Builders of oil-filled distribution transformers need a bushing insulator. It carries one high-voltage lead out through the earthed tank cover, keeps the oil in, and stands outdoors for decades in sun, frost and rain. We sell the bare insulator; the builder adds his standard fittings. It is a commodity, so price matters a great deal.

The terminal bolt comes up from inside, brazed to the winding's lead. Its nut must be tightened from above without twisting that lead. Air must be able to escape at the top during filling. Oil reaches 100 °C.

| Target or limit | Value |
|---|---|
| Yearly volume | 20,000 |
| Highest voltage, current | 36 kV, 250 A |
| Lightning impulse; wet withstand | 170 kV; 70 kV |
| Creepage, light pollution (16 mm/kV) | at least 576 mm |
| Air distance, live cap to earthed clamps | at least 320 mm |
| Side load at bolt tip, 80 mm above the insulator | 500 N service, 1,000 N test |
| Oil pressure on leak test | 1 bar |
| Height above / below cover gasket | up to 450 / 100 mm |
| Largest diameter | 175 mm |
| Mass | up to 7 kg |

| Must fit | Size |
|---|---|
| Tank hole; cover thickness | 74 to 78 mm; 4 to 8 mm |
| Flat cover gasket | 80 to 103 mm across |
| Clamping pieces, on four M10 studs on a 123 mm circle | take a rim 104 to 111 mm across, up to 30 mm high; 15 N·m per stud; reach 50 mm above the gasket |
| Terminal bolt | M12; flange 28 mm across; two opposite round-ended ribs above it, 20 mm across, 5 mm thick, 12 mm high |
| Rubber ring on the bolt | 30 mm across |
| Cap | 50 mm across, 47 mm inside; hangs 3 mm below the insulator's top |

---

**What the loads and voltages ask**

The worst side load is 1,000 N at the bolt's tip. With the top 400 mm above the cover gasket, the lever to that gasket is 480 mm and the moment 480 N·m. The clamps must hold this while the gasket stays pressed all round.

Three insulation paths matter: over the wet outer surface, through the air, and straight through the wall where the earthed cover surrounds the lead. The surface path sets the shape, because 576 mm has to fit into 450 mm of height.

**Porcelain or cast resin**

Outdoor epoxy could be moulded close to size, with tighter fits. But its surface erodes under sun and leakage current, and it creeps under constant clamping near hot oil. Glazed porcelain does neither and is cheap in raw material. Its price is brittleness and loose dimensions: a fired size can miss by 3%, so every fired fit needs room for that. I choose porcelain, in one piece, loaded mainly in compression at the joint.

**Four sheds on a 400 mm air side**

A plain trunk from collar to top gives only about 373 mm of surface, so it needs sheds. Three sheds at the 175 mm limit would reach the creepage, but the clay blank must be as wide as the widest shed. That is (175/156)² = 1.26 times the blank area, most of it turned away, with lips overhanging 48 mm instead of 39 mm. Three sheds at my diameters give about 570 mm and fail.

I use four, 156 mm across at the bottom and 144 mm at the top, 86.5 mm apart. Along the surface, trunk 266 + nose and top slope 66 + three other slopes 102 + four beads 101 + four undersides 95 = 630 mm. I declare 600 mm, which leaves room for small firings and for the cap.

Each shed slopes 17° on top so that water runs off. It ends in a round bead 13 mm thick that hangs about 3.5 mm below the start of the underside. The underside rises 8° towards the trunk, so drops fall from the bead and the surface behind it stays drier.

**Trunk and wall**

The bore is 35 mm, which passes the 28 mm bolt flange with 3.5 mm a side for oil, shrinkage and a slight bow. The trunk is 78 mm across at the collar and narrows to 70 mm under the top shed, where the moment is small. Just above the collar the stress is 453,000 N·mm / 44,700 mm³ = 10 MPa, against about 60 MPa for glazed porcelain. A 90 mm trunk would add about 1 kg, roughly all that the mass limit leaves, for strength that is not needed.

At the neck the wall is 17.5 mm. If it alone took the impulse, 170 kV / 17.5 mm = 9.7 kV/mm on average and 14 kV/mm at the bore, against the 20 kV/mm or so that porcelain usually withstands.

**The joint to the tank**

The collar is 107.2 mm across and 27 mm high, with a 20° slope on top for the clamping pieces. A 105 mm collar could fire down to about 102 mm, 2 mm too small for them. The porcelain is squeezed between clamps and gasket, with no cement to age.

At 15 N·m an M10 stud pulls about 15 / (0.2 × 0.010) = 7.5 kN, so four give 30 kN. The gasket, from 80 to 103 mm, has 3,310 mm² and is pressed with 9.1 MPa. The test moment changes this by 480,000 / 68,200 = 7.0 MPa at the edge. About 2 MPa remains when freshly tightened. Thread friction or gasket creep can cost more than that, and the face would then lift. The clamping force left on an aged gasket, and when to retighten, must be worked out before release.

The face is ground flat and runs from 77.6 to 106.2 mm, with a 0.5 mm chamfer round it. A face only as wide as the gasket would end at 100 mm when fired 3% small and begin at 82 mm when fired 3% large, and leave a narrow edge of the gasket unpressed. A grinding wheel cannot cut into the corner beside the neck, so a relief groove 3.8 mm wide and 1.9 mm deep lies there, just inside the gasket's bore.

**A tail that enters the smallest hole**

The neck is 70 mm. Fired 3% large and glazed it is about 72.5 mm and still enters a 74 mm hole; a 72 mm neck would fire to 74.2 mm and jam. It stays plain for 12 mm, past the thickest cover. Below it, five round ribs lengthen the surface in oil from 85 to about 99 mm. The tail's wall is thinnest in the lowest groove, 13 mm.

**Sealing and locking the bolt at the top**

A bolt clamped over the full length would stretch differently from the porcelain: 485 mm × 14 × 10⁻⁶ × 80 K = 0.54 mm. I put a shoulder 35 mm below the top for the bolt's flange, so only that short head is clamped and the difference falls to 0.04 mm.

Above the shoulder is a 14 mm throat, 1 mm clear of the M12 bolt all round. With the cap eased and the bolt lowered off the shoulder, air leaves through this gap. The throat opens into a 45° conical seat, 32 mm across and 9 mm deep. A flat seat would only squash the rubber ring; the cone also wedges it against the shank.

Two keyways, 6 mm wide and 22 mm across, take the bolt's ribs. Cut right through, they would notch the lower 4 mm of the cone and open a leak. So they are blind, 18 mm deep, and end 8 mm below the seat. A 1 mm lead-in guides bolt and ribs.

The nose is 42 mm across at the top and 44 mm at the cap's rim, so the cap, 47 mm inside, fits over it. A 55 mm radius blends it into the top shed.

**Turned clay, then two ground faces**

At 20,000 a year, an extruded clay tube turned leather-hard needs only profile tools. Casting would need split moulds that release four undercut sheds. Turning asks for a shape round about one axis, radii in the corners and gently changing walls. The keyways are the only cuts that are not round, and are made from the bore.

The body is cut oversize for 12 to 15% shrinkage, dipped in dark brown glaze and fired standing on its flat foot. Foot, gasket face, seat and nose rim stay free of glaze. After firing, the gasket face is ground with 0.5 mm of stock. The body then stands on that face while a diamond countersink and wheel cut the seat square to it.

**Bought parts and fitting**

The product contains no bought parts. The transformer builder:

1. slips the fixing ring over the collar from the tail and lays the gasket on the cover;
2. lowers the body while drawing the bolt up the bore;
3. fits the clamping pieces and tightens crosswise;
4. fits rubber ring, cap and nut;
5. fills with oil, bleeds the air at the cap, tightens, and connects the line.

**Check against the brief**

- Voltage: impulse and wet withstand are to be tested.
- Current: the 14 mm throat takes the M12 bolt, also when fired 3% small (13.6 mm). Heating at 250 A is to be tested.
- Creepage: 630 mm, 611 mm if fired 3% small, against 576 mm. Met, but for light pollution only; a dirty site needs another insulator.
- Air distance: height alone leaves 400 − 3 − 50 = 347 mm, 335 mm if fired 3% small, against 320 mm. Met.
- Side load: 10 MPa above the collar and 8 MPa at the foot of the seat. If the neck took the whole moment it would see 15 MPa. The unglazed relief groove, with its 1.9 mm radius, raises this locally about 2.4 times, by estimate to 36 MPa, against about 50 MPa for unglazed porcelain. To be tested.
- Oil pressure: 1 bar lifts with about 500 N against 30 kN of clamping. Tightness of both seals is to be tested.
- Height: 400 mm above and 85 mm below, within 450 and 100 mm. Met.
- Diameter: 156 mm, 161 mm if fired large, within 175 mm. Met.
- Mass: 6.1 kg, within 7 kg. Met.
- Tank hole and cover: met, with 1.5 mm of play at worst.
- Cover gasket: the face covers its 80 to 103 mm over the whole spread. Fired 3% small it ends at 106.2 × 0.97 = 103.0 mm, and fired 3% large it begins at 77.6 × 1.03 = 79.9 mm. Met, with the gasket centred.
- Clamping rim: the 107.2 mm collar comes out between 104.4 and 110.8 mm, fired and glazed, within 104 to 111 mm. It is at most 28 mm high, within 30 mm, and the lowest shed clears the clamps by 33 mm. Met.
- Bolt, rubber ring and cap: fired 3% small, the shoulder's flat is 28.1 mm across for the 28 mm flange, the keyways 21.3 by 5.8 mm for the ribs and the seat 31 mm for the ring. Fired 3% large, the nose is 46 mm at the cap's rim, inside 47 mm. Met. The nut torque that the keyways bear is to be tested.
- Weather and heat: dense porcelain soaks up no water that could freeze. Porosity and sudden cooling are to be tested.
- Volume: suits the process. Price: not costed; it must be before release.

Besides the ageing gasket, two weak spots remain. A gasket face that fires wavier than its 0.5 mm stock is scrap; trial firings must show whether it needs more. And the tall body tips easily on its small foot, so it is stored lying down. Upright at a bench it could still fall on someone's feet, so there it must be held in a rack.

design.py (build123d, millimetres) builds the pieces and their assembly, and ends with product, the parts list, where each made piece names the folder of its shop programs. Its other words: bodies: what moves as one, the first standing still; order: each copy with the way it comes from, and how far; stands: false if it is held, hung or bolted down; mounted: what a wall, door or bench holds; part_of: the larger machine; yearly: how many are made in a year; spec: the ratings, loads, sizes and flows of such a product; tools: tool points with their payload.

FILE: design.py
"""Porcelain body of an outdoor transformer bushing, 36 kV, 250 A, sold without its fittings."""
from math import cos, radians, sin, tan

from build123d import *


HEIGHT = 485
EDGE = 0.5  # chamfer round the gasket face and the nose rim

# Tail: hangs in the oil; 70 across as in DIN 42531, it enters a tank hole of 74 to 78 as fired and glazed
TAIL_LENGTH, TAIL_TAPER = 85, 0.5
NECK_D, NECK_LENGTH = 70, 12  # a fuller neck would jam when it fires 3% large
RIBS, RIB_R, GROOVE_R = 5, 5.5, 2.5
RIB_FLANK = 60  # angle to the axis where rib and groove meet
FOOT_R = 1.5

# Collar: lies on flange gasket N, clamped by four M10 studs on a 123 circle (DIN 42531)
COLLAR_D, COLLAR_RIM, COLLAR_SLOPE = 107.2, 22, 20  # fits the clamping pieces fired 3% small or large
COLLAR_R, COLLAR_ROOT_R = 5, 4
RELIEF_R = 1.9  # groove at the root of the gasket face; the studs press the gasket outside it with 9 MPa

# Sheds from the lowest up, and the lower and upper diameter of the trunk under each
SHED_D = (156, 152, 150, 144)
TRUNK_D = ((78, 78), (78, 78), (78, 76), (74, 70))
SHED_Z, SHED_PITCH = 177, 86.5  # middle of the drip bead
SHED_SLOPE, SHED_ROOT_R = 17, 10
BEAD_R, BEAD_DROP, BEAD_BLEND = 6.5, 2.5, 3
UNDER_SLOPE, UNDER_ROOT_R = 8, 6

# Nose: lies under cap E; its seat takes ring gasket J (DIN 42531)
NOSE_D, NOSE_ANGLE, NOSE_R = 42, 21, 55
SEAT_D = 32
SEAT_ANGLE = 45

# Bore: takes the winding's lead and the M12 terminal bolt D (DIN 42531)
BORE_D = 35
THROAT_D = 14
HEAD, SHOULDER_R = 35, 3  # the bolt's flange bears this far under the top
KEY_W, KEY_SPAN = 6, 22  # two opposite keyways hold the bolt's two ribs against turning
KEY_DEPTH, KEY_END_R = 18, 2  # they end blind, so that the seat is whole all round
LEAD_IN = 1  # chamfer that leads the bolt and its ribs in
TERMINAL = 80  # the bolt's tip stands this far above the nose

SEAT_Z = HEIGHT - (SEAT_D - THROAT_D) / 2 * tan(radians(SEAT_ANGLE))
SHOULDER_Z = HEIGHT - HEAD


def slope_to(point, radius, angle):
    """Where a line that rises from (r, z) at this angle reaches the radius."""
    r, z = point
    return radius, z + abs(r - radius) * tan(radians(angle))


def corner(sketch, point):
    """The corner of a half section that lies nearest to (r, z)."""
    return sketch.vertices().sort_by_distance((*point, 0))[0]


def make_porcelain_body():
    with BuildPart() as body:
        # Tail: a plain neck, then round ribs that taper to the foot
        with BuildSketch(Plane.XZ) as tail:
            with BuildLine():
                neck = Line((NECK_D / 2, TAIL_LENGTH), (NECK_D / 2, TAIL_LENGTH - NECK_LENGTH))
                rib = JernArc(neck @ 1, neck % 1, RIB_R, -RIB_FLANK - TAIL_TAPER)
                for turn in [2 * RIB_FLANK] * (RIBS - 1) + [RIB_FLANK - TAIL_TAPER]:
                    groove = JernArc(rib @ 1, rib % 1, GROOVE_R, 2 * RIB_FLANK)
                    rib = JernArc(groove @ 1, groove % 1, RIB_R, -turn)
                foot = ((rib @ 1).X, 0)
                Polyline(rib @ 1, foot, (0, 0), (0, TAIL_LENGTH), neck @ 0)
            make_face()
            fillet(corner(tail, foot), FOOT_R)
        revolve(axis=Axis.Z)

        with BuildSketch(Plane.XZ) as air_side:
            # Collar with its clamping slope
            heel = (COLLAR_D / 2, TAIL_LENGTH)
            rim = (COLLAR_D / 2, TAIL_LENGTH + COLLAR_RIM)
            Polygon((0, TAIL_LENGTH), heel, rim, slope_to(rim, 0, COLLAR_SLOPE), align=None)
            fillet(corner(air_side, rim), COLLAR_R)
            chamfer(corner(air_side, heel), EDGE)

            # Each length of trunk stands on the slope below it and carries one shed
            slope, root_r = COLLAR_SLOPE, COLLAR_ROOT_R
            for i, (shed_d, (lower_d, upper_d)) in enumerate(zip(SHED_D, TRUNK_D)):
                root = slope_to(rim, lower_d / 2, slope)
                r, z = shed_d / 2 - BEAD_R, SHED_Z + i * SHED_PITCH
                drip = (r, z - BEAD_R + BEAD_DROP)
                under = slope_to(drip, upper_d / 2, UNDER_SLOPE)
                rim = (r + BEAD_R * sin(radians(SHED_SLOPE)), z + BEAD_R * cos(radians(SHED_SLOPE)))
                Polygon((0, root[1]), root, under, drip, rim, slope_to(rim, 0, SHED_SLOPE), align=None)
                with Locations((r, z)):
                    Circle(BEAD_R)
                fillet(corner(air_side, root), root_r)
                fillet(corner(air_side, under), UNDER_ROOT_R)
                fillet(corner(air_side, (r - BEAD_R, z)), BEAD_BLEND)
                slope, root_r = SHED_SLOPE, SHED_ROOT_R

            # Nose, blended into the top shed
            tip = (NOSE_D / 2, HEIGHT)
            base = (NOSE_D / 2 + (HEIGHT - rim[1]) * tan(radians(NOSE_ANGLE)), rim[1])
            Polygon((0, rim[1]), base, tip, (0, HEIGHT), align=None)
            fillet(corner(air_side, slope_to(rim, base[0], SHED_SLOPE)), NOSE_R)
            chamfer(corner(air_side, tip), EDGE)
        revolve(axis=Axis.Z)

        # Relief groove between the neck and the gasket face
        with Locations((0, 0, TAIL_LENGTH)):
            Torus(NECK_D / 2 + RELIEF_R, RELIEF_R, mode=Mode.SUBTRACT)

        # Bore, shoulder, throat and seal seat
        with BuildSketch(Plane.XZ) as bore:
            shoulder = (BORE_D / 2, SHOULDER_Z)
            Polygon((0, 0), (BORE_D / 2, 0), shoulder, (THROAT_D / 2, SHOULDER_Z),
                    (THROAT_D / 2, SEAT_Z), (SEAT_D / 2, HEIGHT), (0, HEIGHT), align=None)
            fillet(corner(bore, shoulder), SHOULDER_R)
        revolve(axis=Axis.Z, mode=Mode.SUBTRACT)
        fillet(body.faces().sort_by(Axis.Z)[0].inner_wires()[0].edges(), FOOT_R)

        # Blind keyways up from the shoulder, and one lead-in round throat and keyways
        mouth = Plane.XY.offset(SHOULDER_Z)
        with BuildSketch(mouth):
            SlotOverall(KEY_SPAN, KEY_W)
        keyways = extrude(amount=KEY_DEPTH, mode=Mode.PRIVATE)
        add(keyways.fillet(KEY_END_R, keyways.edges().group_by(Axis.Z)[-1]), mode=Mode.SUBTRACT)
        chamfer(body.faces().filter_by(mouth).sort_by_distance(mouth.origin)[0].inner_wires()[0].edges(), LEAD_IN)
    return body.part


if __name__ == "__main__":
    assembly = Compound(children=[
        Location((0, 0, 0)) * make_porcelain_body(),  # Porcelain body-1
    ])

BODY = "Porcelain body-1"
product = {
    "name": "Porcelain transformer bushing insulator, 36 kV 250 A",
    "yearly": 20000,
    "part_of": "oil-filled distribution transformer",
    "pieces": {"Porcelain body": {"folder": "porcelain_body", "material": "porcelain", "finish": "#1e0d0b glaze"}},
    "bodies": {"body": [BODY]},
    "order": [{"put": [BODY]}],
    "stands": False, "mounted": [BODY],  # clamped by its collar to the tank cover; stored lying down
    "spec": {
        "size": [SHED_D[0], SHED_D[0], HEIGHT], "grams": 6100,
        "volts": 36000, "amps": 250, "hz": 50, "ka": 6.25, "bil_kv": 170,  # with its fittings on and oil in the bore
        "creepage_mm": 600, "pollution": "light",
        # The 250 A tank seat for 12 to 36 kV
        "mates": [[BODY, "bushing 24/250", [0, 0, TAIL_LENGTH], [0, 0, 1]]],
        "swap": {"pull": [0, 0, 1], "grip": BODY, "live": False, "tools": True},
        # The cantilever test load, at the tip of the terminal bolt
        "loads": [{"on": BODY, "newtons": 1000, "way": [1, 0, 0], "at": [0, 0, HEIGHT + TERMINAL]}],
        # On filling, oil rises to the ring gasket and air leaves past the M12 bolt, which needs a clear bore of 13
        "flows": [{"of": "mineral oil", "bar": 1, "in": [0, 0, FOOT_R], "out": [0, 0, SEAT_Z], "bore": 13}],
    },
}
